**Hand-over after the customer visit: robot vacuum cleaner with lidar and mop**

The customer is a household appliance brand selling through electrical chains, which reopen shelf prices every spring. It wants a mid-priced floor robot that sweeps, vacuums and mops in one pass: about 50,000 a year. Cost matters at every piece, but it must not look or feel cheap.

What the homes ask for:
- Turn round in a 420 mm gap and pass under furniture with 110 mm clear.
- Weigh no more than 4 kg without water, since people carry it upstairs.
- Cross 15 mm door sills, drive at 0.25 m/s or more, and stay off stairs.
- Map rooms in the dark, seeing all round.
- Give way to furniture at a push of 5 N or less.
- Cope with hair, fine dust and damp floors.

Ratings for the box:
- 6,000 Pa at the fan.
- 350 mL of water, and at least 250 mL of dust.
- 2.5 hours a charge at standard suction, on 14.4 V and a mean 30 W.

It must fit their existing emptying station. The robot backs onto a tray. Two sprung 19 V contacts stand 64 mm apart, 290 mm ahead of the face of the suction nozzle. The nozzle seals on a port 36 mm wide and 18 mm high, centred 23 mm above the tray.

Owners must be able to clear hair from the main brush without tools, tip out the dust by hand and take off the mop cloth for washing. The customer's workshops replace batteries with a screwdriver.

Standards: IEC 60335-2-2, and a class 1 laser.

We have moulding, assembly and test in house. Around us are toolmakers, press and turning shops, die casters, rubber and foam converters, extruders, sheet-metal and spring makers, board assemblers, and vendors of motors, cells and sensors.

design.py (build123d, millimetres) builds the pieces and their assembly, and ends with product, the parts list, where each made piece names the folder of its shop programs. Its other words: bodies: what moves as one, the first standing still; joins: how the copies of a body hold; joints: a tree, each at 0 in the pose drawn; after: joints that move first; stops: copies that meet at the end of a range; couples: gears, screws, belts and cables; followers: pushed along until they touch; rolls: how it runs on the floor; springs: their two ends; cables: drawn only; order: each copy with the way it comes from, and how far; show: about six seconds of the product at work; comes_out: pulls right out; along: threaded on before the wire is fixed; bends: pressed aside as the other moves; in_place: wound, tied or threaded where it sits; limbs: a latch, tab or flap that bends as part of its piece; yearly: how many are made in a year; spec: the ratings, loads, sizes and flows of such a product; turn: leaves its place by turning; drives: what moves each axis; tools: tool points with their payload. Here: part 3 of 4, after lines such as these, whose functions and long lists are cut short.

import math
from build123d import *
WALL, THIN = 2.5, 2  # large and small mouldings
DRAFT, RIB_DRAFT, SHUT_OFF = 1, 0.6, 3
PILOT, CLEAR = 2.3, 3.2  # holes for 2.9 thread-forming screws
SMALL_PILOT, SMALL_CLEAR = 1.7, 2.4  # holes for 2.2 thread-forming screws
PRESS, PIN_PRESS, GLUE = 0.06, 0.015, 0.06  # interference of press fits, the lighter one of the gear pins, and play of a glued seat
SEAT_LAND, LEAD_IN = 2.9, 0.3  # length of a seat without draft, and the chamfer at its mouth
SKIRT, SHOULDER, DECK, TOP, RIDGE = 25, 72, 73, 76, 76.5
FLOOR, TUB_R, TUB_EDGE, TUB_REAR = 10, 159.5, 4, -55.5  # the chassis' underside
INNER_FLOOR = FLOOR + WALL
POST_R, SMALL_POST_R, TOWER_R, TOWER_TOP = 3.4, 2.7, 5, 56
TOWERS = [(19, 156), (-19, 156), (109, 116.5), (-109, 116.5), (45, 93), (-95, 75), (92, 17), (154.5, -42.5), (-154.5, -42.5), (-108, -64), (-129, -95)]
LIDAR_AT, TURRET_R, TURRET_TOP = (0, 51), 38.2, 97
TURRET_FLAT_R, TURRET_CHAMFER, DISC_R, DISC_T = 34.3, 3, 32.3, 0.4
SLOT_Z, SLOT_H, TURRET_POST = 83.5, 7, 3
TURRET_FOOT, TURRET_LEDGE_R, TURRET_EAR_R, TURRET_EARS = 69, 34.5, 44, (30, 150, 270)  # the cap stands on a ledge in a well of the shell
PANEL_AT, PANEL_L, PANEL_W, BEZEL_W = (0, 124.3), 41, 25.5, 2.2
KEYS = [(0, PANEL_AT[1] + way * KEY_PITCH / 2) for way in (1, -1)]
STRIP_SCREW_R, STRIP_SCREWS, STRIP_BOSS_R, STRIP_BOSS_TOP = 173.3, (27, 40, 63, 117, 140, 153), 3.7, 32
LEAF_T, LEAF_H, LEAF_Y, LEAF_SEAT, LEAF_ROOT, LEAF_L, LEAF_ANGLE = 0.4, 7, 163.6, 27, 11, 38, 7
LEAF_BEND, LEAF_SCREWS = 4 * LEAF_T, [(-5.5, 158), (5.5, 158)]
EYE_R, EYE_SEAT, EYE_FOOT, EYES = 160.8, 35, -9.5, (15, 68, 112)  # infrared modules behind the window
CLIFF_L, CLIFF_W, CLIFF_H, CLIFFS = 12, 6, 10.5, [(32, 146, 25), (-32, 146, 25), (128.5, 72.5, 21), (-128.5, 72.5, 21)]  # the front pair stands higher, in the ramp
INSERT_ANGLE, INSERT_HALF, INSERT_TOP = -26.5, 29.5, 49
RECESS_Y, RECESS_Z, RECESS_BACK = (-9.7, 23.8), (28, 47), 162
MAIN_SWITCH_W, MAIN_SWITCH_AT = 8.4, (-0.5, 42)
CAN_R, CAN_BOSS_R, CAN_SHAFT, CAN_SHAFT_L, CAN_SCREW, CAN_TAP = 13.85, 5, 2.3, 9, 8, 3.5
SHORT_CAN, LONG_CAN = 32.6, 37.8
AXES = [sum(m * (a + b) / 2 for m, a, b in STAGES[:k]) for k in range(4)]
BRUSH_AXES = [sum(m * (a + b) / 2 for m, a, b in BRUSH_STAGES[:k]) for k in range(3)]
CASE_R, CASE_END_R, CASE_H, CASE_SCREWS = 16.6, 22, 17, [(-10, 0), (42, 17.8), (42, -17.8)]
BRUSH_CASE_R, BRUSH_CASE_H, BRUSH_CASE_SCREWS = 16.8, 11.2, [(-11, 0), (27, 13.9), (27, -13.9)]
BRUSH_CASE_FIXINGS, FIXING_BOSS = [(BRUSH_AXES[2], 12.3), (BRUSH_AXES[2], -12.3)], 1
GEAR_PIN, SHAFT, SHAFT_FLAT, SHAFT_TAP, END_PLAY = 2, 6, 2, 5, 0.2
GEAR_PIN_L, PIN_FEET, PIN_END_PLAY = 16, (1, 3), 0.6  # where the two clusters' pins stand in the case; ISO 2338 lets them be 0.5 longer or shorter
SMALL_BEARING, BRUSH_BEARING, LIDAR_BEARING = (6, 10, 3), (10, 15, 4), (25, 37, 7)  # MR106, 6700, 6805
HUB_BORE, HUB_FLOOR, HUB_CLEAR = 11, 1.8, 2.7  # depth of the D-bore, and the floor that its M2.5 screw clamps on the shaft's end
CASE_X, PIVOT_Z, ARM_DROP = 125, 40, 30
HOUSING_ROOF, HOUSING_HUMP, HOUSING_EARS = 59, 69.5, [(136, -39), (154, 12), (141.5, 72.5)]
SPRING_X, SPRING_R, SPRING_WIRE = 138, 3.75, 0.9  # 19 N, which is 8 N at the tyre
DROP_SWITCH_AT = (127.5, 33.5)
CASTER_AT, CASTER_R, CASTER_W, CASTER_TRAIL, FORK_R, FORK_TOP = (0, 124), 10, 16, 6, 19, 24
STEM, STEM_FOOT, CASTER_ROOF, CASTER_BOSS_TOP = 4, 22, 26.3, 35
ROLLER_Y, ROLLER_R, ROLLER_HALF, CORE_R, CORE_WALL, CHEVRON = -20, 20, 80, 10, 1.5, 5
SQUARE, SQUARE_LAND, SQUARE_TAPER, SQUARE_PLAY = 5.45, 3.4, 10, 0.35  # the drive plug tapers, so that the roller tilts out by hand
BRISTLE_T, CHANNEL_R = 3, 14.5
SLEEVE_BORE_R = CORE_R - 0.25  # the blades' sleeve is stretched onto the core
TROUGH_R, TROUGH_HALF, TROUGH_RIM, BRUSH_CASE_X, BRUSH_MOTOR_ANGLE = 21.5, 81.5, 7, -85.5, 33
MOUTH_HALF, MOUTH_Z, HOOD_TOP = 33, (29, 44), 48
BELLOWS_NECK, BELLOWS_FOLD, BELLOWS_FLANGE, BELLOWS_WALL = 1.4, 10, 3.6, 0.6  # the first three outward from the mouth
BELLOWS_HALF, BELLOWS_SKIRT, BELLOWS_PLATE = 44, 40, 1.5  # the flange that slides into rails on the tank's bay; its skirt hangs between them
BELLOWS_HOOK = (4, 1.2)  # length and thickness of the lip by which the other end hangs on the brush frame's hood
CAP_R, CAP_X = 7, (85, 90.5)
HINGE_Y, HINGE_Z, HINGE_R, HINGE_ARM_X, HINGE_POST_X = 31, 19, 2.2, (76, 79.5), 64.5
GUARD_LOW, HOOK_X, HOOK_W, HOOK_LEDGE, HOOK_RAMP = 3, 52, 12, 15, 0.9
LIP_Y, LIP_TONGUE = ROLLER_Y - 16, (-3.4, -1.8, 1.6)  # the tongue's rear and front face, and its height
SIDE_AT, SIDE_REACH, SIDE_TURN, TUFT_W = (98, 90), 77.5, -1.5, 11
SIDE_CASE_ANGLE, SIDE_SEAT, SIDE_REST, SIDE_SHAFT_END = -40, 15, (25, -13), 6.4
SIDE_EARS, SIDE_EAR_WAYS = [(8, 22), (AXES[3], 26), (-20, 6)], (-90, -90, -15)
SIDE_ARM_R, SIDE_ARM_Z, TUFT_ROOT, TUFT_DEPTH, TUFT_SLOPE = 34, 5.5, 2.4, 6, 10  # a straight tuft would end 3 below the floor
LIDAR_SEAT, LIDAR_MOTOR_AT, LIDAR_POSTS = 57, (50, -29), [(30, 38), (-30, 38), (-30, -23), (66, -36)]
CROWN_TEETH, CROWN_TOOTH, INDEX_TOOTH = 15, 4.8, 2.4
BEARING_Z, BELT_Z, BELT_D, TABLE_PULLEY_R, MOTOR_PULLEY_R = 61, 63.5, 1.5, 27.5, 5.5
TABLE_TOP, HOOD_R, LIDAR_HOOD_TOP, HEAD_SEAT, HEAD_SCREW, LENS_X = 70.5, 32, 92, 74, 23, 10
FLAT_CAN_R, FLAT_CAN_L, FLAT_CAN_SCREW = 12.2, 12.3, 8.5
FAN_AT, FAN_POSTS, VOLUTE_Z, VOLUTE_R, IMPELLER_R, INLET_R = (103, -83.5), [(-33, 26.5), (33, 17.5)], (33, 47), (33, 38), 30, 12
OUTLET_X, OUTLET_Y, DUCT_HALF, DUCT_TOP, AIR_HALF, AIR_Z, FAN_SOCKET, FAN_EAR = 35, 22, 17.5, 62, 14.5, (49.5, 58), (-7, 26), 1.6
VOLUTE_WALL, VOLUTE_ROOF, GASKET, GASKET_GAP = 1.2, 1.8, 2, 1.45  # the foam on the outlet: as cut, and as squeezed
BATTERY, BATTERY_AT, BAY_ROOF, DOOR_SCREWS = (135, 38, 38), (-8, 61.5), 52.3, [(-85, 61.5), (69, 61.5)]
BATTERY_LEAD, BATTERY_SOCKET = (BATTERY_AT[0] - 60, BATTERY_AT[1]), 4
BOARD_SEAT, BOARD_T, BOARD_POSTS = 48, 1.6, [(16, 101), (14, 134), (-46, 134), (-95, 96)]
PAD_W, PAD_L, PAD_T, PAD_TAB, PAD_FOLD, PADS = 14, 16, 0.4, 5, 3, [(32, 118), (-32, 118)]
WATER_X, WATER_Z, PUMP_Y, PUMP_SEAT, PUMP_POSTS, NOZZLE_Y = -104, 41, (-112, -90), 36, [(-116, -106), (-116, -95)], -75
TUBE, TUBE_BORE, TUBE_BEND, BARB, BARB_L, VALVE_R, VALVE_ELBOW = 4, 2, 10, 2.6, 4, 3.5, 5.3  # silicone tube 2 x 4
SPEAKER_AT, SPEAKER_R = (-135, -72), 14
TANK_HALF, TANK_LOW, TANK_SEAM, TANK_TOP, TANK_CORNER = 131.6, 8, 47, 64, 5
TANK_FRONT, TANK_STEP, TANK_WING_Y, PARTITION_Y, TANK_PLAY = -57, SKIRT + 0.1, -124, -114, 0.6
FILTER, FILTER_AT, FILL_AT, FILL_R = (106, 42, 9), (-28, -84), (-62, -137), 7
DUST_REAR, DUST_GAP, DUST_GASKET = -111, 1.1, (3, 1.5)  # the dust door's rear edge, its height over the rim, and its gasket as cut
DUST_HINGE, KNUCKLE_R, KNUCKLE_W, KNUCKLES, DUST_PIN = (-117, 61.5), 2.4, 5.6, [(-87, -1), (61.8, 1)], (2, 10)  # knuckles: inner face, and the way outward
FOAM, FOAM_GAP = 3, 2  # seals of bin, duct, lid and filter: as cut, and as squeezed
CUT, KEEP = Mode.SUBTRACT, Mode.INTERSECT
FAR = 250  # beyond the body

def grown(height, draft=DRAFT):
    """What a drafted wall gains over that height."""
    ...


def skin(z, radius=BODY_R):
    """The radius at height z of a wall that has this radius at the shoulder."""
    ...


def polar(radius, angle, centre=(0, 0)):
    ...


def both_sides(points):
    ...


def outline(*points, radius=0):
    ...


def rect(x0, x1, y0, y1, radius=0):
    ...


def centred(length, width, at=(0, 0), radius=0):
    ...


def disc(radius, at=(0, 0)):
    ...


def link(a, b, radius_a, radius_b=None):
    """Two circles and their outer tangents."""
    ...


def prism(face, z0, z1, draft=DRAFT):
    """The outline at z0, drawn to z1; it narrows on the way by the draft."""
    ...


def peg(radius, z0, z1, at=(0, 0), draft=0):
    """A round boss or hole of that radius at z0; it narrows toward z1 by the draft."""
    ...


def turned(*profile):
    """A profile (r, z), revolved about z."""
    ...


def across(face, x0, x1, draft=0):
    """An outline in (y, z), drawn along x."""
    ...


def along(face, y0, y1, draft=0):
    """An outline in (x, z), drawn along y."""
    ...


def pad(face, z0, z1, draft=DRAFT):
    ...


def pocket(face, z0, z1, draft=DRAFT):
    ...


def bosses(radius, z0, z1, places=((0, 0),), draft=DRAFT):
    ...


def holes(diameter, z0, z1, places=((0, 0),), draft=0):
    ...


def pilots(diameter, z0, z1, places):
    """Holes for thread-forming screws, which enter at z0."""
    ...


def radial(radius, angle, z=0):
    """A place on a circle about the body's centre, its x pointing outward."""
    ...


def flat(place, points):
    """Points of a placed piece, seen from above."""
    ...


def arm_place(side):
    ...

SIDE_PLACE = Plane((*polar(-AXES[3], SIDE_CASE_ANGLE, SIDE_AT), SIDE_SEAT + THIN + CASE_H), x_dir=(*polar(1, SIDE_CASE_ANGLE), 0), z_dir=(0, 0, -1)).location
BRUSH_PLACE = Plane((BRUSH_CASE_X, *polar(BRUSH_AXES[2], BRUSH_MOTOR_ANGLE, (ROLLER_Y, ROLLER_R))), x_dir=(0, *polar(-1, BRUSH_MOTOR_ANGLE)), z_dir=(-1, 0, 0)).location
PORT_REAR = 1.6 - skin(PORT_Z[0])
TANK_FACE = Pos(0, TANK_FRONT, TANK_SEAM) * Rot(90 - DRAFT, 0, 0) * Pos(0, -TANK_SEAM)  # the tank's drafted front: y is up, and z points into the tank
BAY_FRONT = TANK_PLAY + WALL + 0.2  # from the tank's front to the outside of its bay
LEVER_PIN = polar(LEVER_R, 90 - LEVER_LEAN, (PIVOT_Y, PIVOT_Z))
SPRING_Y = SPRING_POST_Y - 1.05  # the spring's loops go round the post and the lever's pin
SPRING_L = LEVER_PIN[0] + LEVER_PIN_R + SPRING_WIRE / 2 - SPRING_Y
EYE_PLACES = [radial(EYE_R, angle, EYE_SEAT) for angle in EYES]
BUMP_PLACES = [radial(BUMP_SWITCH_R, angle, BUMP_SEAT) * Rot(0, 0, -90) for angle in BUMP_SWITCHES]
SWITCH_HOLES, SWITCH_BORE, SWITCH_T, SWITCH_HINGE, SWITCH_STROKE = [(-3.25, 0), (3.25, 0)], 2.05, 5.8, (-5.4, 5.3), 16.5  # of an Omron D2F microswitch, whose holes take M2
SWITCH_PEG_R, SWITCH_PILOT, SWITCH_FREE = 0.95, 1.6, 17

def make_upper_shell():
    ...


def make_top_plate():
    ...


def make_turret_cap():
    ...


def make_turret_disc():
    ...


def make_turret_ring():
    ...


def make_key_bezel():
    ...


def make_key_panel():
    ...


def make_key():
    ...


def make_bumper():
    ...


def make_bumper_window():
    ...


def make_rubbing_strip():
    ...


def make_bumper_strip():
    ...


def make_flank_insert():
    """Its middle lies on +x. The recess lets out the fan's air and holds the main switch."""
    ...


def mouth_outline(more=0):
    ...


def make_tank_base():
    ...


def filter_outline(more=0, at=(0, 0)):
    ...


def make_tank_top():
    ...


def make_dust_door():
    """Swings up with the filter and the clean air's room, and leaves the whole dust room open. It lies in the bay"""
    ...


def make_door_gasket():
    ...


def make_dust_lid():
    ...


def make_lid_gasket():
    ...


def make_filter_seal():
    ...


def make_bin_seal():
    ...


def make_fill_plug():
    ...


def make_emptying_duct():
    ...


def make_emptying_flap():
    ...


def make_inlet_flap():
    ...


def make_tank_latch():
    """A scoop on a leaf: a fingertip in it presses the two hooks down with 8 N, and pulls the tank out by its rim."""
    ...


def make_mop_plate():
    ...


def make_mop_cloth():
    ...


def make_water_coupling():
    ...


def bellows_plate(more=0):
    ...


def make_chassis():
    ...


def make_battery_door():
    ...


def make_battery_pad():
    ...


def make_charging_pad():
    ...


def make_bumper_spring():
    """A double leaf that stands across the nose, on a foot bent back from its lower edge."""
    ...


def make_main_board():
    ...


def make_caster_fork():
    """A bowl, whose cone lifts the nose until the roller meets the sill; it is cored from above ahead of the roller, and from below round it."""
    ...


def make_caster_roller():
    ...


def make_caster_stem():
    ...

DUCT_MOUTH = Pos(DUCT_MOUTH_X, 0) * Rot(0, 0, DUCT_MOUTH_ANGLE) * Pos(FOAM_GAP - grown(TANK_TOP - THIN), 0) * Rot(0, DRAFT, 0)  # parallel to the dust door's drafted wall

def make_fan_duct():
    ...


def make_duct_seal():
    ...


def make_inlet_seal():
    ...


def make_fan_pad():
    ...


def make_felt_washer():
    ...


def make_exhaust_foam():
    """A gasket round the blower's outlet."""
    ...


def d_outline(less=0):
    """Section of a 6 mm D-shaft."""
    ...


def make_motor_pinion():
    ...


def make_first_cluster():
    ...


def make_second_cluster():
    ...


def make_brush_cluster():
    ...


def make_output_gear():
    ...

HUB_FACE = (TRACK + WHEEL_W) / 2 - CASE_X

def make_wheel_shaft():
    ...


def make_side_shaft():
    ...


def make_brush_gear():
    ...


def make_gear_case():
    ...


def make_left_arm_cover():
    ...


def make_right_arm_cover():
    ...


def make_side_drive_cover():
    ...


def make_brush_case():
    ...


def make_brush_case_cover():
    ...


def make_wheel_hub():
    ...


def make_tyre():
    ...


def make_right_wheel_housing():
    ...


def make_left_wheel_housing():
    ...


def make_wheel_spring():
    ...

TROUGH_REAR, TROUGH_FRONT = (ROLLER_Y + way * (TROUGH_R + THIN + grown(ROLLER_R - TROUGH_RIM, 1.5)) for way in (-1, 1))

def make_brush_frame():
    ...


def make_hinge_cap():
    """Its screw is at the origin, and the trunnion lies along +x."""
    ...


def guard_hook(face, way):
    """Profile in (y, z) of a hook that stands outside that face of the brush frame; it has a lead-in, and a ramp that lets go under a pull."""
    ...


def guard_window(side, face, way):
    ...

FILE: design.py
def make_brush_guard():
    floor, x0, x1 = GUARD_LOW + THIN, BRUSH_CASE_X + 0.4, CAP_X[1] + 2.6
    with BuildPart() as guard:
        pad(rect(x0, x1, TROUGH_REAR - 3.2, TROUGH_FRONT + 3.2, 3), floor, GUARD_LOW)
        add(prism(rect(-FAR, FAR, TROUGH_REAR - 3.2, TROUGH_FRONT + 3.2), floor, GUARD_LOW, 25), mode=KEEP)  # its edges ride up on carpet
        pad(rect(x0 + 0.2, CAP_X[0] - 0.3, TROUGH_REAR + 0.1, TROUGH_FRONT - 0.1), floor, TROUGH_RIM)
        pocket(rect(-TROUGH_HALF, TROUGH_HALF, ROLLER_Y - TROUGH_R, ROLLER_Y + TROUGH_R), TROUGH_RIM, floor, 0)
        pocket(centred(2 * ROLLER_HALF - 2, 29, (0, ROLLER_Y), 0.5), floor, GUARD_LOW, 0)
        pad(rect(3 - ROLLER_HALF, ROLLER_HALF - 3, ROLLER_Y - TROUGH_R - 0.1, LIP_Y - 0.6), floor, floor + 1, 0)
        pocket(rect(3.9 - ROLLER_HALF, ROLLER_HALF - 3.9, LIP_Y + LIP_TONGUE[0], LIP_Y + LIP_TONGUE[1]), GUARD_LOW, GUARD_LOW + LIP_TONGUE[2] + 0.1, 0)  # groove of the lip
        pad(centred(2.4, 8, (sum(CAP_X) / 2, ROLLER_Y)), floor, ROLLER_R - CAP_R)  # holds the end cap up
        for side in (1, -1):
            for face, way in ((TROUGH_REAR, -1), (TROUGH_FRONT, 1)):
                pocket(guard_window(side, face, way), GUARD_LOW, TROUGH_RIM, 0)
                add(across(guard_hook(face, way), -FAR, FAR) & prism(centred(HOOK_W, 20, (side * HOOK_X, face)), floor, HOOK_LEDGE + 4, SHUT_OFF))
    return guard.part


LIP_PROFILE = [(0, 0), *((LIP_TONGUE[k], z) for k, z in ((1, 0), (1, LIP_TONGUE[2]), (0, LIP_TONGUE[2]), (0, 0))), (-4.5, 0), (-4, -1), (-1.2, -1), (0.8, -2.8), (1.5, -2.2)]


def make_guard_lip():
    with BuildPart() as lip:
        add(across(outline(*LIP_PROFILE), 4 - ROLLER_HALF, ROLLER_HALF - 4))
    return lip.part


def leaning(shape, height, z, lean):
    """Moves an outline of the bellows onto a drafted face, which has that z at that height."""
    return Plane((0, height, z), x_dir=(1, 0, 0), z_dir=(0, *polar(1, 90 + lean))) * shape.translate((0, -height, 0))


def on_bay(shape):
    return leaning(shape, SKIRT - 1, BAY_FRONT, -RIB_DRAFT)


def on_frame(shape):
    return leaning(shape, TROUGH_RIM, TROUGH_REAR - 0.1 - TANK_FRONT, DRAFT)


def bellows_folds(less):
    section = lambda more, z: mouth_outline(more - less).outer_wire().translate((0, 0, z))
    half = lambda end, neck, fold: [(BELLOWS_NECK, end), (BELLOWS_NECK, neck + 0.75 * less), (BELLOWS_FOLD, fold + 0.75 * less)]
    return Solid.make_loft([on_bay(section(more, z)) for more, z in half(0, 2.2, 4.2)] + [on_frame(section(more, -z)) for more, z in half(-THIN - 0.9, 1.4, 3.7)[::-1]], ruled=True)


def make_bellows():
    """Along z, from the rails on the tank's bay to a grommet in the brush frame; one deep fold of silicone, 30 Shore A, lets the frame float."""
    hook, lip = (rect(3 - MOUTH_HALF, MOUTH_HALF - 3, low, HOOD_TOP + BELLOWS_HOOK[1]) for low in (MOUTH_Z[1] + 1, HOOD_TOP))
    with BuildPart() as bellows:
        add(bellows_folds(0))
        add(on_bay(prism(bellows_plate(), 0, BELLOWS_PLATE, 0)))
        add(on_frame(prism(mouth_outline(BELLOWS_FLANGE), -0.9, 0, 0)))
        add(on_frame(prism(mouth_outline(BELLOWS_NECK + 0.5), THIN, THIN + 0.9, 20)))  # bead behind the frame's wall
        add(on_frame(prism(hook, -BELLOWS_HOOK[1], 0, 0)))
        add(on_frame(prism(lip, 0, BELLOWS_HOOK[0], 0)))
        add(bellows_folds(BELLOWS_WALL), mode=CUT)
    return bellows.part


# The roller, along x about its own axis
def make_roller_tube():
    with BuildPart() as tube:
        add(across(disc(CORE_R) - disc(CORE_R - CORE_WALL), THIN - ROLLER_HALF, ROLLER_HALF - THIN))
    return tube.part

def roller_plug():
    """Along z, its outer face at z = 0."""
    spigot = CORE_R - CORE_WALL - GLUE / 2
    add(turned((0, 0), (CORE_R + 1, 0), (CORE_R + 1, -THIN), (spigot, -THIN), (spigot - 0.08, -7.5), (spigot - 0.5, -8), (spigot - 1.6, -8), (spigot - 1.8, -THIN), (0, -THIN)))


def make_drive_plug():
    with BuildPart() as plug:
        roller_plug()
        pad(centred(SQUARE, SQUARE, radius=0.8), 0, SQUARE_LAND, RIB_DRAFT)
        extrude(plug.faces().sort_by(Axis.Z)[-1], 7.2 - SQUARE_LAND, taper=SQUARE_TAPER)
        holes(2.4, -THIN, 5.7, draft=DRAFT)
    return plug.part


def make_idle_plug():
    shoulder, journal = CAP_X[0] + 0.5 - ROLLER_HALF, (SMALL_BEARING[0] + PRESS / 2) / 2
    with BuildPart() as plug:
        roller_plug()
        add(turned((0, 0), (3.8, 0), (3.6, shoulder), (journal, shoulder), (journal, shoulder + 2.7), (journal - 0.3, shoulder + 3), (0, shoulder + 3)))
        holes(3.2, -THIN, shoulder + 1.5, draft=DRAFT)
    return plug.part


def make_roller_cap():
    length, seat = CAP_X[1] - CAP_X[0], (SMALL_BEARING[1] - PRESS / 2) / 2
    with BuildPart() as cap:
        add(turned((seat + 0.3, 0), (CAP_R, 0), (CAP_R - 0.1, length), (0, length), (0, 4), (seat - 0.8, 4), (seat - 0.8, 3.5), (seat, 3.5), (seat, 0.3)))
    return cap.part


def chevron(thickness, way, draft=0):
    """A V-shaped blade that leads dirt to the middle; it stands up along z on that side."""
    half = ROLLER_HALF - THIN
    line = [(-half, CHEVRON), (0, -CHEVRON), (half, CHEVRON)]
    shape = outline(*((x, way * (y - thickness / 2)) for x, y in line), *((x, way * (y + thickness / 2)) for x, y in line[::-1]))
    return prism(shape, 0, way * (ROLLER_R + 1), draft)


def make_roller_blades():
    with BuildPart() as channel:  # holds the foot of a bristle strip
        add(chevron(BRISTLE_T + 3.4, 1, DRAFT))
        add(chevron(BRISTLE_T + GLUE, 1), mode=CUT)
        add(across(disc(CHANNEL_R), -FAR, FAR), mode=KEEP)
    with BuildPart() as sleeve:
        add([chevron(2.4, way, DRAFT) for way in (1, -1)])
        add(across(disc(ROLLER_R - 0.2), -FAR, FAR), mode=KEEP)
        add([channel.part.rotate(Axis.X, angle) for angle in (90, 270)])
        add(across(disc(CORE_R + 1.5), THIN - ROLLER_HALF, ROLLER_HALF - THIN))
        add(across(disc(SLEEVE_BORE_R), -FAR, FAR), mode=CUT)
    return sleeve.part


def make_bristle_strip():
    with BuildPart() as strip:
        add(chevron(BRISTLE_T, 1))
        add(across(disc(ROLLER_R - 0.1) - disc(CORE_R + 1.5), -FAR, FAR), mode=KEEP)
    return strip.part


# The side brush, about its own axis
TUFT_PLACE = Pos(SIDE_ARM_R - TUFT_DEPTH, 0, SIDE_ARM_Z) * Rot(0, 90 + TUFT_SLOPE, 0)  # its z runs out of the socket, down toward the floor


def side_brush_blank():
    """As moulded."""
    low, high, top, knee = SIDE_ARM_Z - 1.9, SIDE_ARM_Z + 1.9, INNER_FLOOR - 0.5, SIDE_ARM_R - TUFT_DEPTH - 1
    with BuildPart() as arm:
        for z in (0, high):
            pad(outline((12, -2.6), (SIDE_ARM_R, -2.1), (SIDE_ARM_R, 2.1), (12, 2.6)), SIDE_ARM_Z, z, 3)
        add(along(outline((0, low), (knee, low), polar(10, -TUFT_SLOPE, (knee, low)), (FAR, high), (0, high)), -5, 5), mode=KEEP)
    with BuildPart() as hub:
        add(turned((0, low - 1.2), (9, low - 1.2), (13, low + 0.4), (13.1, SIDE_ARM_Z), (13, high), (11.3, high), (11.1, low + 1.2), (4.95, low + 0.6), (4.8, top), (0, top)))
        with PolarLocations(0, 4):
            add(arm.part)
        with Locations(Rot(0, 0, SIDE_CASE_ANGLE - SIDE_TURN)):
            pocket(d_outline(-0.13), top, SIDE_SHAFT_END, RIB_DRAFT)
            pocket(d_outline(-0.13 - 2 * LEAD_IN), top, top - 1.2 * LEAD_IN, 45)
        holes(5.6, low - 1.2, SIDE_SHAFT_END - HUB_FLOOR, draft=DRAFT)
        holes(HUB_CLEAR, 0, top)
    return hub.part


def make_side_brush_hub():
    with BuildPart() as hub:
        add(side_brush_blank())
        with PolarLocations(0, 4):
            add(TUFT_PLACE * peg(TUFT_ROOT / 2, 0, 2 * TUFT_DEPTH), mode=CUT)
    return hub.part


def make_bristle_tuft():
    """A fan of nylon bristles along +x, with a barbed ferrule."""
    def bundle(x, z, width, height):
        points = [(x, width / 2 * (0.86 if k % 2 else 1) * math.cos(k * math.pi / 14), z + height / 2 * (0.6 if k % 2 else 1) * math.sin(k * math.pi / 14)) for k in range(28)]
        return Wire.make_polygon(points)
    on_axis = lambda x: SIDE_ARM_Z - grown(x - SIDE_ARM_R + TUFT_DEPTH, TUFT_SLOPE)
    root, heel = SIDE_ARM_R + 0.1, SIDE_ARM_R + 16
    with BuildPart() as tuft:
        add(TUFT_PLACE * peg(TUFT_ROOT / 2 + PRESS, 0, TUFT_DEPTH + 0.8))
        add(Solid.make_loft([bundle(root, on_axis(root), 3.4, 3), bundle(heel, on_axis(heel), 6.2, 3.1), bundle(SIDE_REACH, 1.6, TUFT_W, 3.1)], ruled=True))  # the floor bends it up from its heel on
    return tuft.part


# The lidar, about its own axis
LIDAR_MOTOR_SCREWS = [polar(FLAT_CAN_SCREW, angle, LIDAR_MOTOR_AT) for angle in (60, 240)]


def make_lidar_base():
    top, spigot = LIDAR_SEAT + THIN, (LIDAR_BEARING[0] - GLUE) / 2
    with BuildPart() as base:
        with BuildSketch(Plane.XY.offset(LIDAR_SEAT)):
            add(link((0, 0), LIDAR_MOTOR_AT, HOOD_R, FLAT_CAN_R + 2.5))
            for at in LIDAR_POSTS[:3]:
                add(link((0, 0), at, 16, 5))
            add(link(LIDAR_MOTOR_AT, LIDAR_POSTS[3], 8, 4.5))
        extrude(amount=THIN)
        add(turned((spigot - THIN - 0.1, top), (spigot + 1.6, top), (spigot + 1.5, BEARING_Z), (spigot, BEARING_Z), (spigot, BEARING_Z + SEAT_LAND),
                   (spigot - 0.15, BEARING_Z + 6.4), (spigot - 0.5, BEARING_Z + 6.9), (spigot - THIN + 0.1, BEARING_Z + 6.9)))
        for k in range(CROWN_TEETH):  # crown for the optical angle switch; the narrow tooth marks straight ahead
            with Locations(radial(HEAD_SCREW, 90 + 360 * k / CROWN_TEETH)):
                pad(centred(1.4, CROWN_TOOTH if k else INDEX_TOOTH), top, top + 4.5)
        bosses(5, LIDAR_SEAT, LIDAR_SEAT - 1.5, LIDAR_POSTS[::2])  # two cups centre it on its posts
        holes(2 * POST_R + 1, LIDAR_SEAT - 1.5, LIDAR_SEAT, LIDAR_POSTS[::2], 15)
        holes(8, LIDAR_SEAT, top)
        holes(6.1, LIDAR_SEAT, top, [LIDAR_MOTOR_AT])
        holes(2.2, LIDAR_SEAT, top, LIDAR_MOTOR_SCREWS)
        holes(CLEAR, LIDAR_SEAT, top, LIDAR_POSTS)
    return base.part


def belt_groove(radius):
    """A 60 degree vee, in which the cord's middle lies at that radius."""
    return turned((radius - BELT_D + 0.45, BELT_Z - 0.27), (radius + 1.5, BELT_Z - 1.75), (radius + 1.5, BELT_Z + 1.75), (radius - BELT_D + 0.45, BELT_Z + 0.27))


def make_lidar_turntable():
    seat, under, bearing_top = (LIDAR_BEARING[1] + GLUE) / 2, TABLE_TOP - THIN, BEARING_Z + LIDAR_BEARING[2]
    rim, spigot = TABLE_PULLEY_R + 0.7, HOOD_R - 1.6 - GLUE / 2
    with BuildPart() as table:
        add(turned((10, under), (seat - 1.6, under), (seat - 1.5, bearing_top), (seat, bearing_top), (seat, bearing_top - SEAT_LAND), (seat + 0.15, BEARING_Z + 0.4),
                   (seat + 0.4, BEARING_Z), (seat + 1.9, BEARING_Z), (seat + 2.1, under),
                   (rim - 3, under), (rim - 2.9, BEARING_Z), (rim - 0.1, BEARING_Z), (rim + 0.1, under), (HOOD_R + 0.05, under), (HOOD_R, TABLE_TOP), (spigot, TABLE_TOP), (spigot, TABLE_TOP + 2.2),
                   (spigot - 0.3, TABLE_TOP + 2.5), (spigot - 1.5, TABLE_TOP + 2.5), (spigot - 1.6, TABLE_TOP), (10.1, TABLE_TOP)))
        add(belt_groove(TABLE_PULLEY_R), mode=CUT)
        bosses(SMALL_POST_R, TABLE_TOP, HEAD_SEAT, both_sides([(HEAD_SCREW, 0)]))
        pilots(SMALL_PILOT, HEAD_SEAT, under, both_sides([(HEAD_SCREW, 0)]))
        holes(4, under, TABLE_TOP, [(0, -HEAD_SCREW)])  # for the head's angle switch
    return table.part


def hood_room():
    return turned((0, TABLE_TOP), (HOOD_R - 1.6, TABLE_TOP), (HOOD_R - 1.6, TABLE_TOP + 2.7), (HOOD_R - 1.95, LIDAR_HOOD_TOP - 2.2), (HOOD_R - 2.6, LIDAR_HOOD_TOP - 1.6), (0, LIDAR_HOOD_TOP - 1.6))


def make_lidar_hood():
    with BuildPart() as hood:
        bosses(HOOD_R, TABLE_TOP, LIDAR_HOOD_TOP)
        fillet(hood.edges().group_by(Axis.Z)[-1], 2)
        add(hood_room(), mode=CUT)
        add([along(disc(4.5, (x, SLOT_Z)), 0, FAR) for x in (LENS_X, -LENS_X)], mode=CUT)  # laser and receiver look out here
    return hood.part


def make_lidar_pulley():
    with BuildPart() as pulley:
        bosses(MOTOR_PULLEY_R + 0.7, BELT_Z - 2.5, BELT_Z + 2.5, draft=0)
        add(belt_groove(MOTOR_PULLEY_R), mode=CUT)
        add(turned((2.2, BELT_Z - 2.5), (3.4, BELT_Z - 2.5), (3.3, BELT_Z + 0.8), (2.3, BELT_Z + 0.8)), mode=CUT)
        holes(2 - PRESS, 0, TOP)
    return pulley.part


# Bought units, with their outer sizes and what moves in them
def can_motor(length):
    """A 360 or 385 motor: its face on z = 0, the can below, two M2.5 threads along y."""
    with BuildPart() as motor:
        bosses(CAN_R, 0, 5 - length, draft=0)
        fillet(motor.edges().group_by(Axis.Z)[-1], 0.9)
        bosses(CAN_R - 0.5, 5 - length, -length, draft=0)
        bosses(CAN_BOSS_R, 0, 1.9, draft=0)
        bosses(CAN_BOSS_R, -length, -length - 2, draft=0)
        add([prism(centred(2.8, 0.5, (0, y)), -length, -length - 3, 0) for y in (9, -9)])  # terminals
        holes(CAN_SHAFT + 0.05, 2, -length - 2)
        holes(2.5, 0, -CAN_TAP, [(0, CAN_SCREW), (0, -CAN_SCREW)])
    return motor.part


def can_shaft(length):
    with BuildPart() as shaft:  # without the knurl that grips the pinion
        add(turned((0, -length), (CAN_SHAFT / 2, -length), (CAN_SHAFT / 2, CAN_SHAFT_L - 0.2), (CAN_SHAFT / 2 - 0.2, CAN_SHAFT_L), (0, CAN_SHAFT_L)))
    return shaft.part


def make_wheel_motor():
    with BuildPart() as motor:
        add(can_motor(SHORT_CAN))
        bosses(CAN_R - 0.5, -SHORT_CAN - 2, -SHORT_CAN - 3.2, draft=0)  # Hall board
        pad(centred(4, 11, (-10, 0)), -SHORT_CAN - 3.2, -SHORT_CAN - 7, 0)  # its socket
        holes(CAN_SHAFT + 0.05, -SHORT_CAN, -SHORT_CAN - 4)
    return motor.part


def make_wheel_motor_shaft():
    with BuildPart() as shaft:
        add(can_shaft(SHORT_CAN + 6))
        bosses(7, -SHORT_CAN - 3.8, -SHORT_CAN - 6.3, draft=0)  # magnet disc of the encoder
    return shaft.part


def make_side_motor():
    return can_motor(SHORT_CAN)


def make_side_motor_shaft():
    return can_shaft(SHORT_CAN)


def make_brush_motor():
    return can_motor(LONG_CAN)


def make_brush_motor_shaft():
    return can_shaft(LONG_CAN)


def make_lidar_motor():
    with BuildPart() as motor:
        bosses(FLAT_CAN_R, 0, -FLAT_CAN_L, draft=0)
        fillet(motor.edges().group_by(Axis.Z)[-1], 0.9)
        bosses(3, 0, 1.2, draft=0)
        add([prism(centred(2.4, 0.4, (0, y)), -FLAT_CAN_L, -FLAT_CAN_L - 2.5, 0) for y in (8, -8)])
        holes(2.05, 2, 2 - FLAT_CAN_L)
        holes(2, 0, -CAN_TAP, both_sides([(FLAT_CAN_SCREW, 0)]))
    return motor.part


def make_lidar_motor_shaft():
    with BuildPart() as shaft:  # without the knurl that grips the pulley
        add(turned((0, 2.1 - FLAT_CAN_L), (1, 2.1 - FLAT_CAN_L), (1, 7.8), (0.8, 8), (0, 8)))
    return shaft.part


def bearing_ring(sizes, inner):
    """The outer ring carries the balls' room and the shields."""
    bore, outside, width = sizes
    race = bore / 2 + (outside - bore) * 0.16
    with BuildPart() as ring:
        if inner:
            add(peg(race, 0, width) - peg(bore / 2, 0, width))
        else:
            shield = outside / 2 - (outside - bore) * 0.16
            add(turned((race + 0.02, 0.2), (shield, 0.2), (shield, 0), (outside / 2, 0), (outside / 2, width), (shield, width), (shield, width - 0.2), (race + 0.02, width - 0.2)))
    return ring.part


def dowel(diameter, length):
    r, c = diameter / 2, diameter / 10
    with BuildPart() as pin:
        add(turned((0, 0), (r - c, 0), (r, c), (r, length - c), (r - c, length), (0, length)))
    return pin.part


def pan_screw(diameter, length, head, height, point):
    r = diameter / 2
    with BuildPart() as screw:
        add(turned((0, -length), (r * (0.2 if point > 1 else 0.75), -length), (r, point - length), (r, 0), (head / 2, 0), (head / 2, 0.55 * height), (0.32 * head, height), (0, height)))
        for turn in (0, 90):
            add(Rot(0, 0, turn) * prism(centred(0.5 * head, 0.13 * head), height, 0.45 * height, 0), mode=CUT)  # cross recess
    return screw.part


def make_stem_clip():
    with BuildPart() as clip:
        add(peg(3.5, 0, 0.6) - peg(1.6, 0, 0.6))
        pocket(outline((0, -1.3), (4, -1.9), (4, 1.9), (0, 1.3)), 0, 0.6, 0)
    return clip.part


def volute(wall):
    """The spiral of the blower, which widens clockwise to its outlet on +x."""
    at = lambda k: polar(VOLUTE_R[0] + (VOLUTE_R[1] - VOLUTE_R[0]) * k / 8 - wall, 42 + 4 * wall - (312 + 4 * wall) * k / 8)
    with BuildSketch() as sketch:
        with BuildLine():
            for k in range(0, 8, 2):
                ThreePointArc(at(k), at(k + 1), at(k + 2))
            Polyline(at(8), (OUTLET_X + wall, VOLUTE_R[1] - wall), (OUTLET_X + wall, at(0)[1]), at(0))
        make_face()
    return sketch.face()


def make_blower_housing():
    low, high = VOLUTE_Z
    with BuildPart() as housing:
        pad(volute(0), low, high, 0)
        bosses(22, low, SKIRT + 1.7, draft=0)  # motor and driver
        pad(centred(11, 5, FAN_SOCKET), high, high + 3, 0)
        for at in FAN_POSTS:
            pad(link((at[0] * 0.8, at[1] * 0.8), at, 4.2), high - FAN_EAR, high, 0)
        pocket(volute(VOLUTE_WALL), low + VOLUTE_WALL, high - VOLUTE_ROOF, 0)
        holes(28, low + 2, SKIRT + 4)
        bosses(9, SKIRT + 4, low + 2, draft=0)  # stator
        holes(3.05, SKIRT + 3, low + 2)
        holes(2 * INLET_R, high, high - THIN)
        add(peg(INLET_R + 5.3, high, high - 1) - peg(INLET_R + 1.2, high, high - 1), mode=CUT)  # groove of the inlet seal
        holes(CLEAR, high, high - THIN, FAN_POSTS)
    return housing.part


def make_blower_impeller():
    low = VOLUTE_Z[0] + 2.6
    with BuildPart() as impeller:
        add(turned((0, SKIRT + 3.1), (1.5, SKIRT + 3.1), (1.5, low), (9.5, low), (9.5, SKIRT + 4.8), (12.5, SKIRT + 4.8), (12.5, low), (IMPELLER_R, low), (IMPELLER_R, low + 1), (8, low + 1), (4, low + 4), (0, low + 5)))
        with BuildSketch(Plane.XY.offset(low + 1)):
            with PolarLocations(20, 9):
                SlotArc(Edge.make_three_point_arc((-8, -4), (1, 0), (7.5, 7)), 0.9)
        extrude(amount=6)
        add(turned((INLET_R, low + 7), (IMPELLER_R, low + 7), (IMPELLER_R, low + 7.8), (INLET_R + 1, low + 7.8), (INLET_R + 1, low + 9), (INLET_R, low + 9)))  # shroud
    return impeller.part


def make_ranging_head():
    with BuildPart() as head:
        bosses(TABLE_PULLEY_R, HEAD_SEAT, HEAD_SEAT + 1.2, draft=0)  # its board
        bosses(9, HEAD_SEAT, BEARING_Z + 5.5, draft=0)  # receiving coil
        bosses(1.7, HEAD_SEAT, BELT_Z + 1.2, [(0, -HEAD_SCREW)], 0)  # reflective angle switch, over the crown
        pad(rect(-17, 17, -4, 16, 2), HEAD_SEAT + 1.2, SLOT_Z + 5.5, 0)
        add([along(disc(4, (x, SLOT_Z)), 16, 24) for x in (LENS_X, -LENS_X)])
        holes(SMALL_CLEAR, HEAD_SEAT, HEAD_SEAT + 2, both_sides([(HEAD_SCREW, 0)]))
    return head.part


def make_lidar_coil():
    with BuildPart() as coil:
        bosses(10.2, LIDAR_SEAT + THIN, BEARING_Z + 4.7, draft=0)
    return coil.part


def make_lidar_belt():
    with BuildPart() as belt:
        path = link((0, 0), LIDAR_MOTOR_AT, TABLE_PULLEY_R, MOTOR_PULLEY_R).outer_wire().translate((0, 0, BELT_Z))
        with BuildSketch(Plane(path @ 0, z_dir=path % 0)):
            Circle(BELT_D / 2)
        sweep(path=path)
    return belt.part


def make_battery():
    with BuildPart() as pack:
        add(across(centred(BATTERY[1], BATTERY[2], (0, BATTERY[2] / 2), 9), -BATTERY[0] / 2, BATTERY[0] / 2))
        pad(centred(12, 6, (BATTERY_LEAD[0] - BATTERY_AT[0], 0)), BATTERY[2], BATTERY[2] + BATTERY_SOCKET, 0)
    return pack.part


def make_filter():
    with BuildPart() as cartridge:
        pad(filter_outline(), 0, FILTER[2], 0)
        pleat = lambda x: outline((x - 1.6, FILTER[2]), (x, 2.5), (x + 1.6, FILTER[2]))
        add([along(pleat(x), 3 - FILTER[1] / 2, FILTER[1] / 2 - 3) for x in range(-48, 49, 4)], mode=CUT)
    return cartridge.part


def make_cliff_sensor():
    """It hangs from its board, which lies on z = 0."""
    with BuildPart() as sensor:
        pad(centred(CLIFF_L - 0.3, CLIFF_W - 0.3), 0, -CLIFF_H)
        pad(centred(CLIFF_L + 2, CLIFF_W + 2), 0, 1.2, 0)
        pad(centred(8, 4), 1.2, 5, 0)  # socket
        holes(3.4, -CLIFF_H, 1 - CLIFF_H, both_sides([(3, 0)]))
    return sensor.part


def make_infrared_module():
    with BuildPart() as module:
        pad(centred(6, 12, radius=0.5), 0, 12, 0)
        pad(link((0, 0), (0, EYE_FOOT), 2.9), 0, 1.6, 0)
        add([across(disc(1.8, (y, 6)), 2, 3) for y in (2.8, -2.8)], mode=CUT)
        holes(SMALL_CLEAR, 0, 2, [(0, EYE_FOOT)])
    return module.part


def make_microswitch():
    with BuildPart() as case:
        pad(rect(-6.4, 6.4, -1.6, 5, 0.4), 0, SWITCH_T, 0)
        add([prism(centred(0.5, 3.5, (x, -3.2)), 2.3, 3.5, 0) for x in (-5.08, 0, 5.08)])  # terminals
        holes(SWITCH_BORE, 0, SWITCH_T, SWITCH_HOLES)
        holes(1.3, 1.2, 4.6, [SWITCH_HINGE])
    return case.part


def make_microswitch_lever():
    with BuildPart() as lever:
        bosses(0.6, 1.3, 4.5, [SWITCH_HINGE], 0)
        pad(link(SWITCH_HINGE, polar(10.7, SWITCH_FREE, SWITCH_HINGE), 0.15), 1.3, 4.5, 0)
    return lever.part


def make_key_switch():
    with BuildPart() as body:
        pad(centred(6, 6), 0, 3.6, 0)
        add([prism(centred(9, 0.7, (0, y)), 0, 0.3, 0) for y in (2.25, -2.25)])  # terminals
        holes(3.7, 3.6, 2.4)
    return body.part


def make_key_switch_button():
    with BuildPart() as button:
        bosses(1.75, 2.8, 5, draft=0)
    return button.part


def make_main_switch():
    """Along +z from the back of the recess."""
    neck = MAIN_SWITCH_W - 1.6
    with BuildPart() as switch:
        pad(centred(MAIN_SWITCH_W, MAIN_SWITCH_W), 0, 6, 0)
        pad(centred(neck, neck), 0, -THIN - 0.3, 0)
        add([prism(centred(0.5, 1.5, (x, 0)), -THIN, -THIN - 2.3, 0) for x in (2, -2)])
    return switch.part


def make_main_switch_cap():
    with BuildPart() as cap:
        pad(centred(3, 3), 6, 7.5, 0)
        pad(centred(MAIN_SWITCH_W, MAIN_SWITCH_W + 0.6, radius=0.6), 7.5, skin(MAIN_SWITCH_AT[1]) - RECESS_BACK - 0.2, 0)
    return cap.part


def make_pump():
    axis = (WATER_X, WATER_Z)
    with BuildPart() as pump:
        add(along(disc(7, axis), *PUMP_Y))
        add(along(disc(2, axis), PUMP_Y[0] - 4, PUMP_Y[0]))
        add(along(disc(BARB / 2, axis), PUMP_Y[1], PUMP_Y[1] + BARB_L))
        pad(rect(PUMP_POSTS[0][0] - 3.5, WATER_X, PUMP_Y[0] + 2, PUMP_Y[1] - 1, 1), PUMP_SEAT, PUMP_SEAT + 1.6, 0)
        add([prism(centred(0.5, 2, (WATER_X + x, sum(PUMP_Y) / 2)), WATER_Z, WATER_Z + 9, 0) for x in (2, -2)])  # terminals
        add(along(disc(0.8, axis), PUMP_Y[0] - 4, PUMP_Y[1] + BARB_L), mode=CUT)
        holes(SMALL_CLEAR, PUMP_SEAT, PUMP_SEAT + 2, PUMP_POSTS)
    return pump.part


def make_tank_valve():
    """Along +z, out through the tank's wall; the barb for the dip tube points to +x, and passes the hole in the wall."""
    seat, stem, bore = VALVE_R - GLUE / 2, (-2, 0), 0.8
    with BuildPart() as valve:
        add(turned((0, -2.8), (seat - 0.4, -2.8), (seat, -2.2), (seat, 0), (4.2, 0), (4.2, 0.7), (2, 0.7), (2, 6.5), (1.4, 7.3), (0, 7.3)))
        bosses(1.4, -2.8, -VALVE_ELBOW - 1.5, [stem], 0)
        add(across(disc(BARB / 2, (0, -VALVE_ELBOW)), stem[0], BARB_L - 0.8))
        holes(2 * bore, -0.4, 7.3)
        holes(2 * seat - 1, -0.4, -2.1)  # room of the membrane
        holes(2 * bore + 0.2, -2.1, -VALVE_ELBOW - 1, [stem])
        add(across(disc(bore, (0, -VALVE_ELBOW)), stem[0], BARB_L), mode=CUT)
    return valve.part


def water_tube(run, drop):
    """Along +x from the origin, and round one bend down."""
    with BuildPart() as tube:
        with BuildLine(Plane.XZ) as path:
            FilletPolyline((0, 0), (run, 0), (run, -drop), radius=TUBE_BEND)
        with BuildSketch(Plane.YZ):
            Circle(TUBE / 2)
            Circle(TUBE_BORE / 2, mode=CUT)
        sweep(path=path.wire())
    return tube.part


DIP_RUN, DIP_END = 22, TANK_LOW + THIN + 1


def make_dip_tube():
    return water_tube(DIP_RUN, WATER_Z - DIP_END)


def make_feed_tube():
    return water_tube(NOZZLE_Y - PUMP_Y[1], WATER_Z - SKIRT - 0.3)


def make_speaker():
    with BuildPart() as speaker:
        add(turned((SPEAKER_R - 2, 0), (SPEAKER_R, 0), (SPEAKER_R, 1.2), (11, 3.2), (6.75, 3.2), (6.75, 5), (0, 5), (0, 1.6), (5, 2), (SPEAKER_R - 2, 0.7)))
        pad(centred(5, 3.4, (0, 8.9)), 3.2, 3.9, 0)  # terminals
    return speaker.part


def make_tank_sensor():
    with BuildPart() as board:
        pad(centred(10, 8), 0, 1, 0)
        pad(centred(6, 3.5), 1, 4, 0)
    return board.part


def make_tank_magnet():
    with BuildPart() as magnet:
        bosses(3, 0, 3, draft=0)
    return magnet.part


# Places of the copies
RIGHT_PLACE, LEFT_PLACE = arm_place(1), arm_place(-1)
DRIVES = [RIGHT_PLACE, LEFT_PLACE, SIDE_PLACE]
WHEEL_PLACES = [place * Pos(AXES[3], 0, HUB_FACE) * Rot(180, 0, 0) for place in DRIVES[:2]]
ROLLER_PLACE = Pos(0, ROLLER_Y, ROLLER_R) * Rot(BRUSH_MOTOR_ANGLE, 0, 0)
LIDAR_PLACE, FAN_PLACE, CASTER_PLACE = Pos(*LIDAR_AT), Pos(*FAN_AT), Pos(*CASTER_AT)
SIDE_BRUSH_PLACE, INSERT_PLACE = Pos(*SIDE_AT) * Rot(0, 0, SIDE_TURN), Rot(0, 0, INSERT_ANGLE)
LIDAR_MOTOR_PLACE = LIDAR_PLACE * Pos(*LIDAR_MOTOR_AT, LIDAR_SEAT) * Rot(0, 0, 60)
MAIN_SWITCH_PLACE = INSERT_PLACE * Plane.YZ.location * Pos(*MAIN_SWITCH_AT, RECESS_BACK)
SWITCH_PLACES = [Pos(*DROP_SWITCH_AT, HOUSING_ROOF), Pos(-DROP_SWITCH_AT[0], DROP_SWITCH_AT[1], HOUSING_ROOF + SWITCH_T) * Rot(0, 180, 0)]
SPRING_ENDS = [((side * SPRING_X, SPRING_Y, LEVER_PIN[1]), (side * SPRING_X, SPRING_Y + SPRING_L, LEVER_PIN[1])) for side in (1, -1)]
TANK_SENSOR_X, TANK_SENSOR_Z, BOARD_TOP = -84, 55.5, BOARD_SEAT + BOARD_T
TO_FRONT, TO_REAR, TO_RIGHT, TO_LEFT, FLIP = Rot(-90, 0, 0), Rot(90, 0, 0), Rot(0, 90, 0), Rot(0, -90, 0), Rot(180, 0, 0)  # where a piece's z points


def at_height(z, places, turn=Location()):
    return [Pos(x, y, z) * turn for x, y in places]


if __name__ == "__main__":
    big_screw, small_screw, switch_screw = pan_screw(2.9, 9.5, 5.5, 2.4, 2.3), pan_screw(2.2, 6.5, 4.2, 1.8, 1.8), pan_screw(2, 12, 3.6, 1.5, 1.6)
    motor_screw, lidar_motor_screw = pan_screw(2.5, 5, 5, 2.1, 0.3), pan_screw(2, 4, 4, 1.6, 0.25)
    small_inner, small_outer = bearing_ring(SMALL_BEARING, True), bearing_ring(SMALL_BEARING, False)
    small_seats = [place * Pos(AXES[3], 0, z) for place in DRIVES for z in (1, CASE_H)] + [ROLLER_PLACE * TO_RIGHT * Pos(0, 0, CAP_X[0] + 0.5)]
    hub_seats = [place * Pos(0, 0, HUB_BORE + HUB_FLOOR) for place in WHEEL_PLACES] + at_height(SIDE_SHAFT_END - HUB_FLOOR, [SIDE_AT], FLIP)
    case, pinion, first, second, output = make_gear_case(), make_motor_pinion(), make_first_cluster(), make_second_cluster(), make_output_gear()
    wheel_motor, wheel_motor_shaft, wheel_shaft, gear_pin, dust_pin = make_wheel_motor(), make_wheel_motor_shaft(), make_wheel_shaft(), dowel(GEAR_PIN, GEAR_PIN_L), dowel(*DUST_PIN)
    hub, tyre, spring, hinge_cap, bristles, tuft = make_wheel_hub(), make_tyre(), make_wheel_spring(), make_hinge_cap(), make_bristle_strip(), make_bristle_tuft()
    switch, lever, key, key_switch, key_button = make_microswitch(), make_microswitch_lever(), make_key(), make_key_switch(), make_key_switch_button()
    cliff, eye, charging, battery_pad = make_cliff_sensor(), make_infrared_module(), make_charging_pad(), make_battery_pad()
    assembly = Compound(children=[
        Location() * make_chassis(),  # Chassis-1
        Location() * make_upper_shell(),  # Upper shell-1
        Location() * make_top_plate(),  # Top plate-1
        LIDAR_PLACE * make_turret_cap(),  # Turret cap-1
        Pos(*LIDAR_AT, TURRET_TOP - DISC_T) * make_turret_disc(),  # Turret disc-1
        LIDAR_PLACE * make_turret_ring(),  # Turret ring-1
        Pos(*PANEL_AT) * make_key_bezel(),  # Key bezel-1
        Pos(*PANEL_AT) * make_key_panel(),  # Key panel-1
        *[Pos(*at) * key for at in KEYS],  # Key
        INSERT_PLACE * make_flank_insert(),  # Flank insert-1
        Location() * make_bumper(),  # Bumper-1
        Location() * make_bumper_window(),  # Bumper window-1
        Location() * make_rubbing_strip(),  # Rubbing strip-1
        Location() * make_bumper_strip(),  # Bumper strip-1
        Location() * make_bumper_spring(),  # Bumper spring-1

        *[place * case for place in DRIVES],  # Gear case
        RIGHT_PLACE * make_right_arm_cover(),  # Right arm cover-1
        LEFT_PLACE * make_left_arm_cover(),  # Left arm cover-1
        SIDE_PLACE * make_side_drive_cover(),  # Side drive cover-1
        *[place * wheel_motor for place in DRIVES[:2]],  # Wheel motor
        *[place * wheel_motor_shaft for place in DRIVES[:2]],  # Wheel motor shaft
        SIDE_PLACE * make_side_motor(),  # Side brush motor-1
        SIDE_PLACE * make_side_motor_shaft(),  # Side brush motor shaft-1
        *[place * pinion for place in [*DRIVES, BRUSH_PLACE]],  # Motor pinion
        *[place * Pos(AXES[1], 0) * first for place in DRIVES],  # First cluster gear
        *[place * Pos(AXES[2], 0) * second for place in DRIVES],  # Second cluster gear
        *[place * Pos(AXES[3], 0) * output for place in DRIVES],  # Output gear
        *[place * Pos(x, 0, foot) * gear_pin for place in DRIVES for x, foot in zip(AXES[1:], PIN_FEET)],  # Gear pin
        *[place * Pos(AXES[3], 0) * wheel_shaft for place in DRIVES[:2]],  # Output shaft
        SIDE_PLACE * Pos(AXES[3], 0) * make_side_shaft(),  # Side output shaft-1
        *[place * small_inner for place in small_seats],  # Small bearing inner ring
        *[place * small_outer for place in small_seats],  # Small bearing outer ring
        *[place * hub for place in WHEEL_PLACES],  # Wheel hub
        *[place * tyre for place in WHEEL_PLACES],  # Tyre
        Location() * make_right_wheel_housing(),  # Right wheel housing-1
        Location() * make_left_wheel_housing(),  # Left wheel housing-1
        *[Pos(*ends[0]) * TO_FRONT * spring for ends in SPRING_ENDS],  # Wheel spring
        CASTER_PLACE * make_caster_fork(),  # Caster fork-1
        CASTER_PLACE * Pos(0, -CASTER_TRAIL, CASTER_R) * TO_RIGHT * make_caster_roller(),  # Caster roller-1
        CASTER_PLACE * Pos(-12, -CASTER_TRAIL, CASTER_R) * TO_RIGHT * dowel(3, 24),  # Caster axle-1
        Pos(*CASTER_AT, STEM_FOOT) * make_caster_stem(),  # Caster stem-1
        Pos(*CASTER_AT, CASTER_BOSS_TOP + 0.32) * make_stem_clip(),  # Stem clip-1

        SIDE_BRUSH_PLACE * make_side_brush_hub(),  # Side brush hub-1
        *[SIDE_BRUSH_PLACE * Rot(0, 0, 90 * k) * tuft for k in range(4)],  # Bristle tuft
        Pos(*SIDE_AT, INNER_FLOOR) * make_felt_washer(),  # Felt washer-1
        Location() * make_brush_frame(),  # Brush frame-1
        *[Pos(side * HINGE_POST_X, HINGE_Y, HINGE_Z) * Rot(0, 0, 90 - 90 * side) * hinge_cap for side in (1, -1)],  # Hinge cap
        Location() * make_brush_guard(),  # Brush guard-1
        Pos(0, LIP_Y, GUARD_LOW) * make_guard_lip(),  # Guard lip-1
        BRUSH_PLACE * make_brush_case(),  # Brush gear case-1
        BRUSH_PLACE * make_brush_case_cover(),  # Brush gear cover-1

        BRUSH_PLACE * make_brush_motor(),  # Brush motor-1
        BRUSH_PLACE * make_brush_motor_shaft(),  # Brush motor shaft-1
        BRUSH_PLACE * Pos(BRUSH_AXES[1], 0) * make_brush_cluster(),  # Brush cluster gear-1
        BRUSH_PLACE * Pos(BRUSH_AXES[1], 0) * dowel(GEAR_PIN, 12),  # Brush gear pin-1
        BRUSH_PLACE * Pos(BRUSH_AXES[2], 0) * make_brush_gear(),  # Brush gear-1
        BRUSH_PLACE * Pos(BRUSH_AXES[2], 0, -2.5) * bearing_ring(BRUSH_BEARING, True),  # Brush bearing inner ring-1
        BRUSH_PLACE * Pos(BRUSH_AXES[2], 0, -2.5) * bearing_ring(BRUSH_BEARING, False),  # Brush bearing outer ring-1
        ROLLER_PLACE * make_roller_tube(),  # Roller tube-1
        ROLLER_PLACE * make_roller_blades(),  # Roller blades-1
        *[ROLLER_PLACE * Rot(angle, 0, 0) * bristles for angle in (90, 270)],  # Bristle strip
        ROLLER_PLACE * TO_LEFT * Pos(0, 0, ROLLER_HALF) * make_drive_plug(),  # Drive plug-1
        ROLLER_PLACE * TO_RIGHT * Pos(0, 0, ROLLER_HALF) * make_idle_plug(),  # Idle plug-1
        ROLLER_PLACE * TO_RIGHT * Pos(0, 0, CAP_X[0]) * make_roller_cap(),  # Roller end cap-1
        Pos(0, TANK_FRONT) * Rot(0, 0, 180) * TO_REAR * make_bellows(),  # Bellows-1

        LIDAR_PLACE * make_lidar_base(),  # Lidar base-1
        LIDAR_PLACE * make_lidar_turntable(),  # Lidar turntable-1
        LIDAR_PLACE * make_lidar_hood(),  # Lidar hood-1
        LIDAR_PLACE * make_ranging_head(),  # Lidar ranging head-1
        LIDAR_PLACE * make_lidar_coil(),  # Lidar coil board-1
        LIDAR_PLACE * make_lidar_belt(),  # Lidar belt-1
        LIDAR_PLACE * Pos(*LIDAR_MOTOR_AT) * make_lidar_pulley(),  # Lidar pulley-1
        LIDAR_MOTOR_PLACE * make_lidar_motor(),  # Lidar motor-1
        LIDAR_MOTOR_PLACE * make_lidar_motor_shaft(),  # Lidar motor shaft-1
        Pos(*LIDAR_AT, BEARING_Z) * bearing_ring(LIDAR_BEARING, True),  # Lidar bearing inner ring-1
        Pos(*LIDAR_AT, BEARING_Z) * bearing_ring(LIDAR_BEARING, False),  # Lidar bearing outer ring-1
        FAN_PLACE * make_blower_housing(),  # Blower housing-1
        FAN_PLACE * make_blower_impeller(),  # Blower impeller-1
        FAN_PLACE * make_fan_duct(),  # Fan duct-1
        Pos(*FAN_AT, SKIRT) * make_fan_pad(),  # Fan pad-1
        Pos(*FAN_AT, VOLUTE_Z[1] - 1) * make_inlet_seal(),  # Inlet seal-1
        FAN_PLACE * DUCT_MOUTH * Pos(0, 0, (VOLUTE_Z[1] + DUCT_TOP) / 2) * Rot(0, 0, -90) * TO_REAR * make_duct_seal(),  # Duct seal-1
        FAN_PLACE * Plane.YZ.offset(OUTLET_X).location * make_exhaust_foam(),  # Exhaust foam-1

        Location() * make_tank_base(),  # Tank base-1
        Location() * make_tank_top(),  # Tank top-1
        Location() * make_dust_door(),  # Dust door-1
        Pos(0, 0, TANK_SEAM + DUST_GAP - DUST_GASKET[1]) * make_door_gasket(),  # Door gasket-1
        *[Pos(x + way * (KNUCKLE_W - DUST_PIN[1]), *DUST_HINGE) * Rot(0, 90 * way, 0) * dust_pin for x, way in KNUCKLES],  # Door pin
        Location() * make_dust_lid(),  # Dust lid-1
        Pos(0, 0, TANK_TOP - THIN - FOAM) * make_lid_gasket(),  # Lid gasket-1
        Pos(*FILTER_AT, TANK_SEAM + THIN) * make_filter(),  # Filter-1
        Pos(*FILTER_AT, TANK_SEAM + THIN) * make_filter_seal(),  # Filter seal-1
        Pos(*FILL_AT, TANK_TOP) * make_fill_plug(),  # Fill plug-1
        Location() * make_emptying_duct(),  # Emptying duct-1
        Pos(0, PORT_REAR + 3) * TO_REAR * make_emptying_flap(),  # Emptying flap-1
        Pos(0, -THIN) * TANK_FACE * make_inlet_flap(),  # Inlet flap-1
        TANK_FACE * Pos(0, 0, -FOAM_GAP) * make_bin_seal(),  # Bin seal-1
        Location() * make_tank_latch(),  # Tank latch-1
        Pos(WATER_X, TANK_WING_Y - 0.03, WATER_Z) * TO_FRONT * make_tank_valve(),  # Tank valve-1
        Pos(WATER_X, TANK_WING_Y - 0.03 - VALVE_ELBOW, WATER_Z) * make_dip_tube(),  # Dip tube-1
        Pos(TANK_SENSOR_X, -1.8, TANK_TOP - THIN - TANK_SEAM) * TANK_FACE * Pos(0, TANK_SENSOR_Z + TANK_SEAM + THIN - TANK_TOP) * make_tank_magnet(),  # Tank magnet-1
        Location() * make_mop_plate(),  # Mop plate-1
        Location() * make_mop_cloth(),  # Mop cloth-1
        Location() * make_pump(),  # Water pump-1
        Pos(WATER_X, PUMP_Y[0], WATER_Z) * TO_REAR * make_water_coupling(),  # Water coupling-1
        Pos(WATER_X, PUMP_Y[1], WATER_Z) * Rot(0, 0, 90) * make_feed_tube(),  # Feed tube-1

        Pos(*BATTERY_AT, FLOOR + THIN) * make_battery(),  # Battery pack-1
        *[Pos(BATTERY_AT[0] + x, BATTERY_AT[1], FLOOR + THIN + BATTERY[2] - 0.7) * battery_pad for x in (-35, 35)],  # Battery pad
        Location() * make_battery_door(),  # Battery door-1
        Pos(0, 0, BOARD_SEAT) * make_main_board(),  # Main board-1
        *[place * key_switch for place in at_height(BOARD_TOP, KEYS)],  # Key switch
        *[place * key_button for place in at_height(BOARD_TOP, KEYS)],  # Key switch button
        MAIN_SWITCH_PLACE * make_main_switch(),  # Main switch-1
        MAIN_SWITCH_PLACE * make_main_switch_cap(),  # Main switch cap-1
        *[place * switch for place in SWITCH_PLACES],  # Drop switch
        *[place * lever for place in SWITCH_PLACES],  # Drop switch lever
        *[place * switch for place in BUMP_PLACES],  # Bump switch
        *[place * lever for place in BUMP_PLACES],  # Bump switch lever
        *[Pos(*at) * cliff for at in CLIFFS],  # Cliff sensor
        *[place * eye for place in EYE_PLACES],  # Infrared sensor
        *[place * charging for place in at_height(FLOOR, PADS)],  # Charging pad
        Pos(*SPEAKER_AT, SKIRT) * make_speaker(),  # Speaker-1
        Pos(TANK_SENSOR_X, TANK_FRONT + BAY_FRONT, SKIRT - 1) * Rot(RIB_DRAFT - 90, 0, 0) * Pos(0, SKIRT - 1 - TANK_SENSOR_Z) * make_tank_sensor(),  # Tank sensor-1

        *[place * big_screw for place in at_height(TOWER_TOP - THIN, TOWERS, FLIP)],  # Shell screw
        *[place * big_screw for place in at_height(PIVOT_Z + THIN, both_sides(HOUSING_EARS))],  # Housing screw
        *[LIDAR_PLACE * place * big_screw for place in at_height(LIDAR_SEAT + THIN, LIDAR_POSTS)],  # Lidar screw
        *[place * big_screw for place in at_height(BOARD_TOP, BOARD_POSTS)],  # Board screw
        *[FAN_PLACE * place * big_screw for place in at_height(VOLUTE_Z[1] + THIN, FAN_POSTS)],  # Fan screw
        *[place * big_screw for place in at_height(HINGE_Z + THIN, both_sides([(HINGE_POST_X, HINGE_Y)]))],  # Hinge screw
        *[place * Pos(x, y, CASE_H + THIN) * small_screw for place in DRIVES for x, y in CASE_SCREWS],  # Case screw
        *[BRUSH_PLACE * place * small_screw for place in at_height(BRUSH_CASE_H + THIN, BRUSH_CASE_SCREWS) + at_height(THIN + FIXING_BOSS, BRUSH_CASE_FIXINGS)],  # Brush case screw
        *[place * small_screw for place in at_height(SIDE_SEAT + THIN, flat(SIDE_PLACE, SIDE_EARS))],  # Side drive screw
        *[place * small_screw for place in at_height(TURRET_FOOT + THIN, [polar(TURRET_EAR_R, angle, LIDAR_AT) for angle in TURRET_EARS])],  # Turret screw
        *[place * small_screw for place in at_height(SKIRT - 1.8, [polar(STRIP_SCREW_R, angle) for angle in STRIP_SCREWS], FLIP)],  # Strip screw
        *[place * small_screw for place in at_height(FLOOR + 2.2, DOOR_SCREWS, FLIP)],  # Door screw
        *[place * small_screw for place in at_height(PUMP_SEAT + 1.6, PUMP_POSTS)],  # Pump screw
        *[place * small_screw for place in at_height(LEAF_SEAT + LEAF_T, LEAF_SCREWS)],  # Spring screw
        *[place * Pos(0, EYE_FOOT, 1.6) * small_screw for place in EYE_PLACES],  # Sensor screw
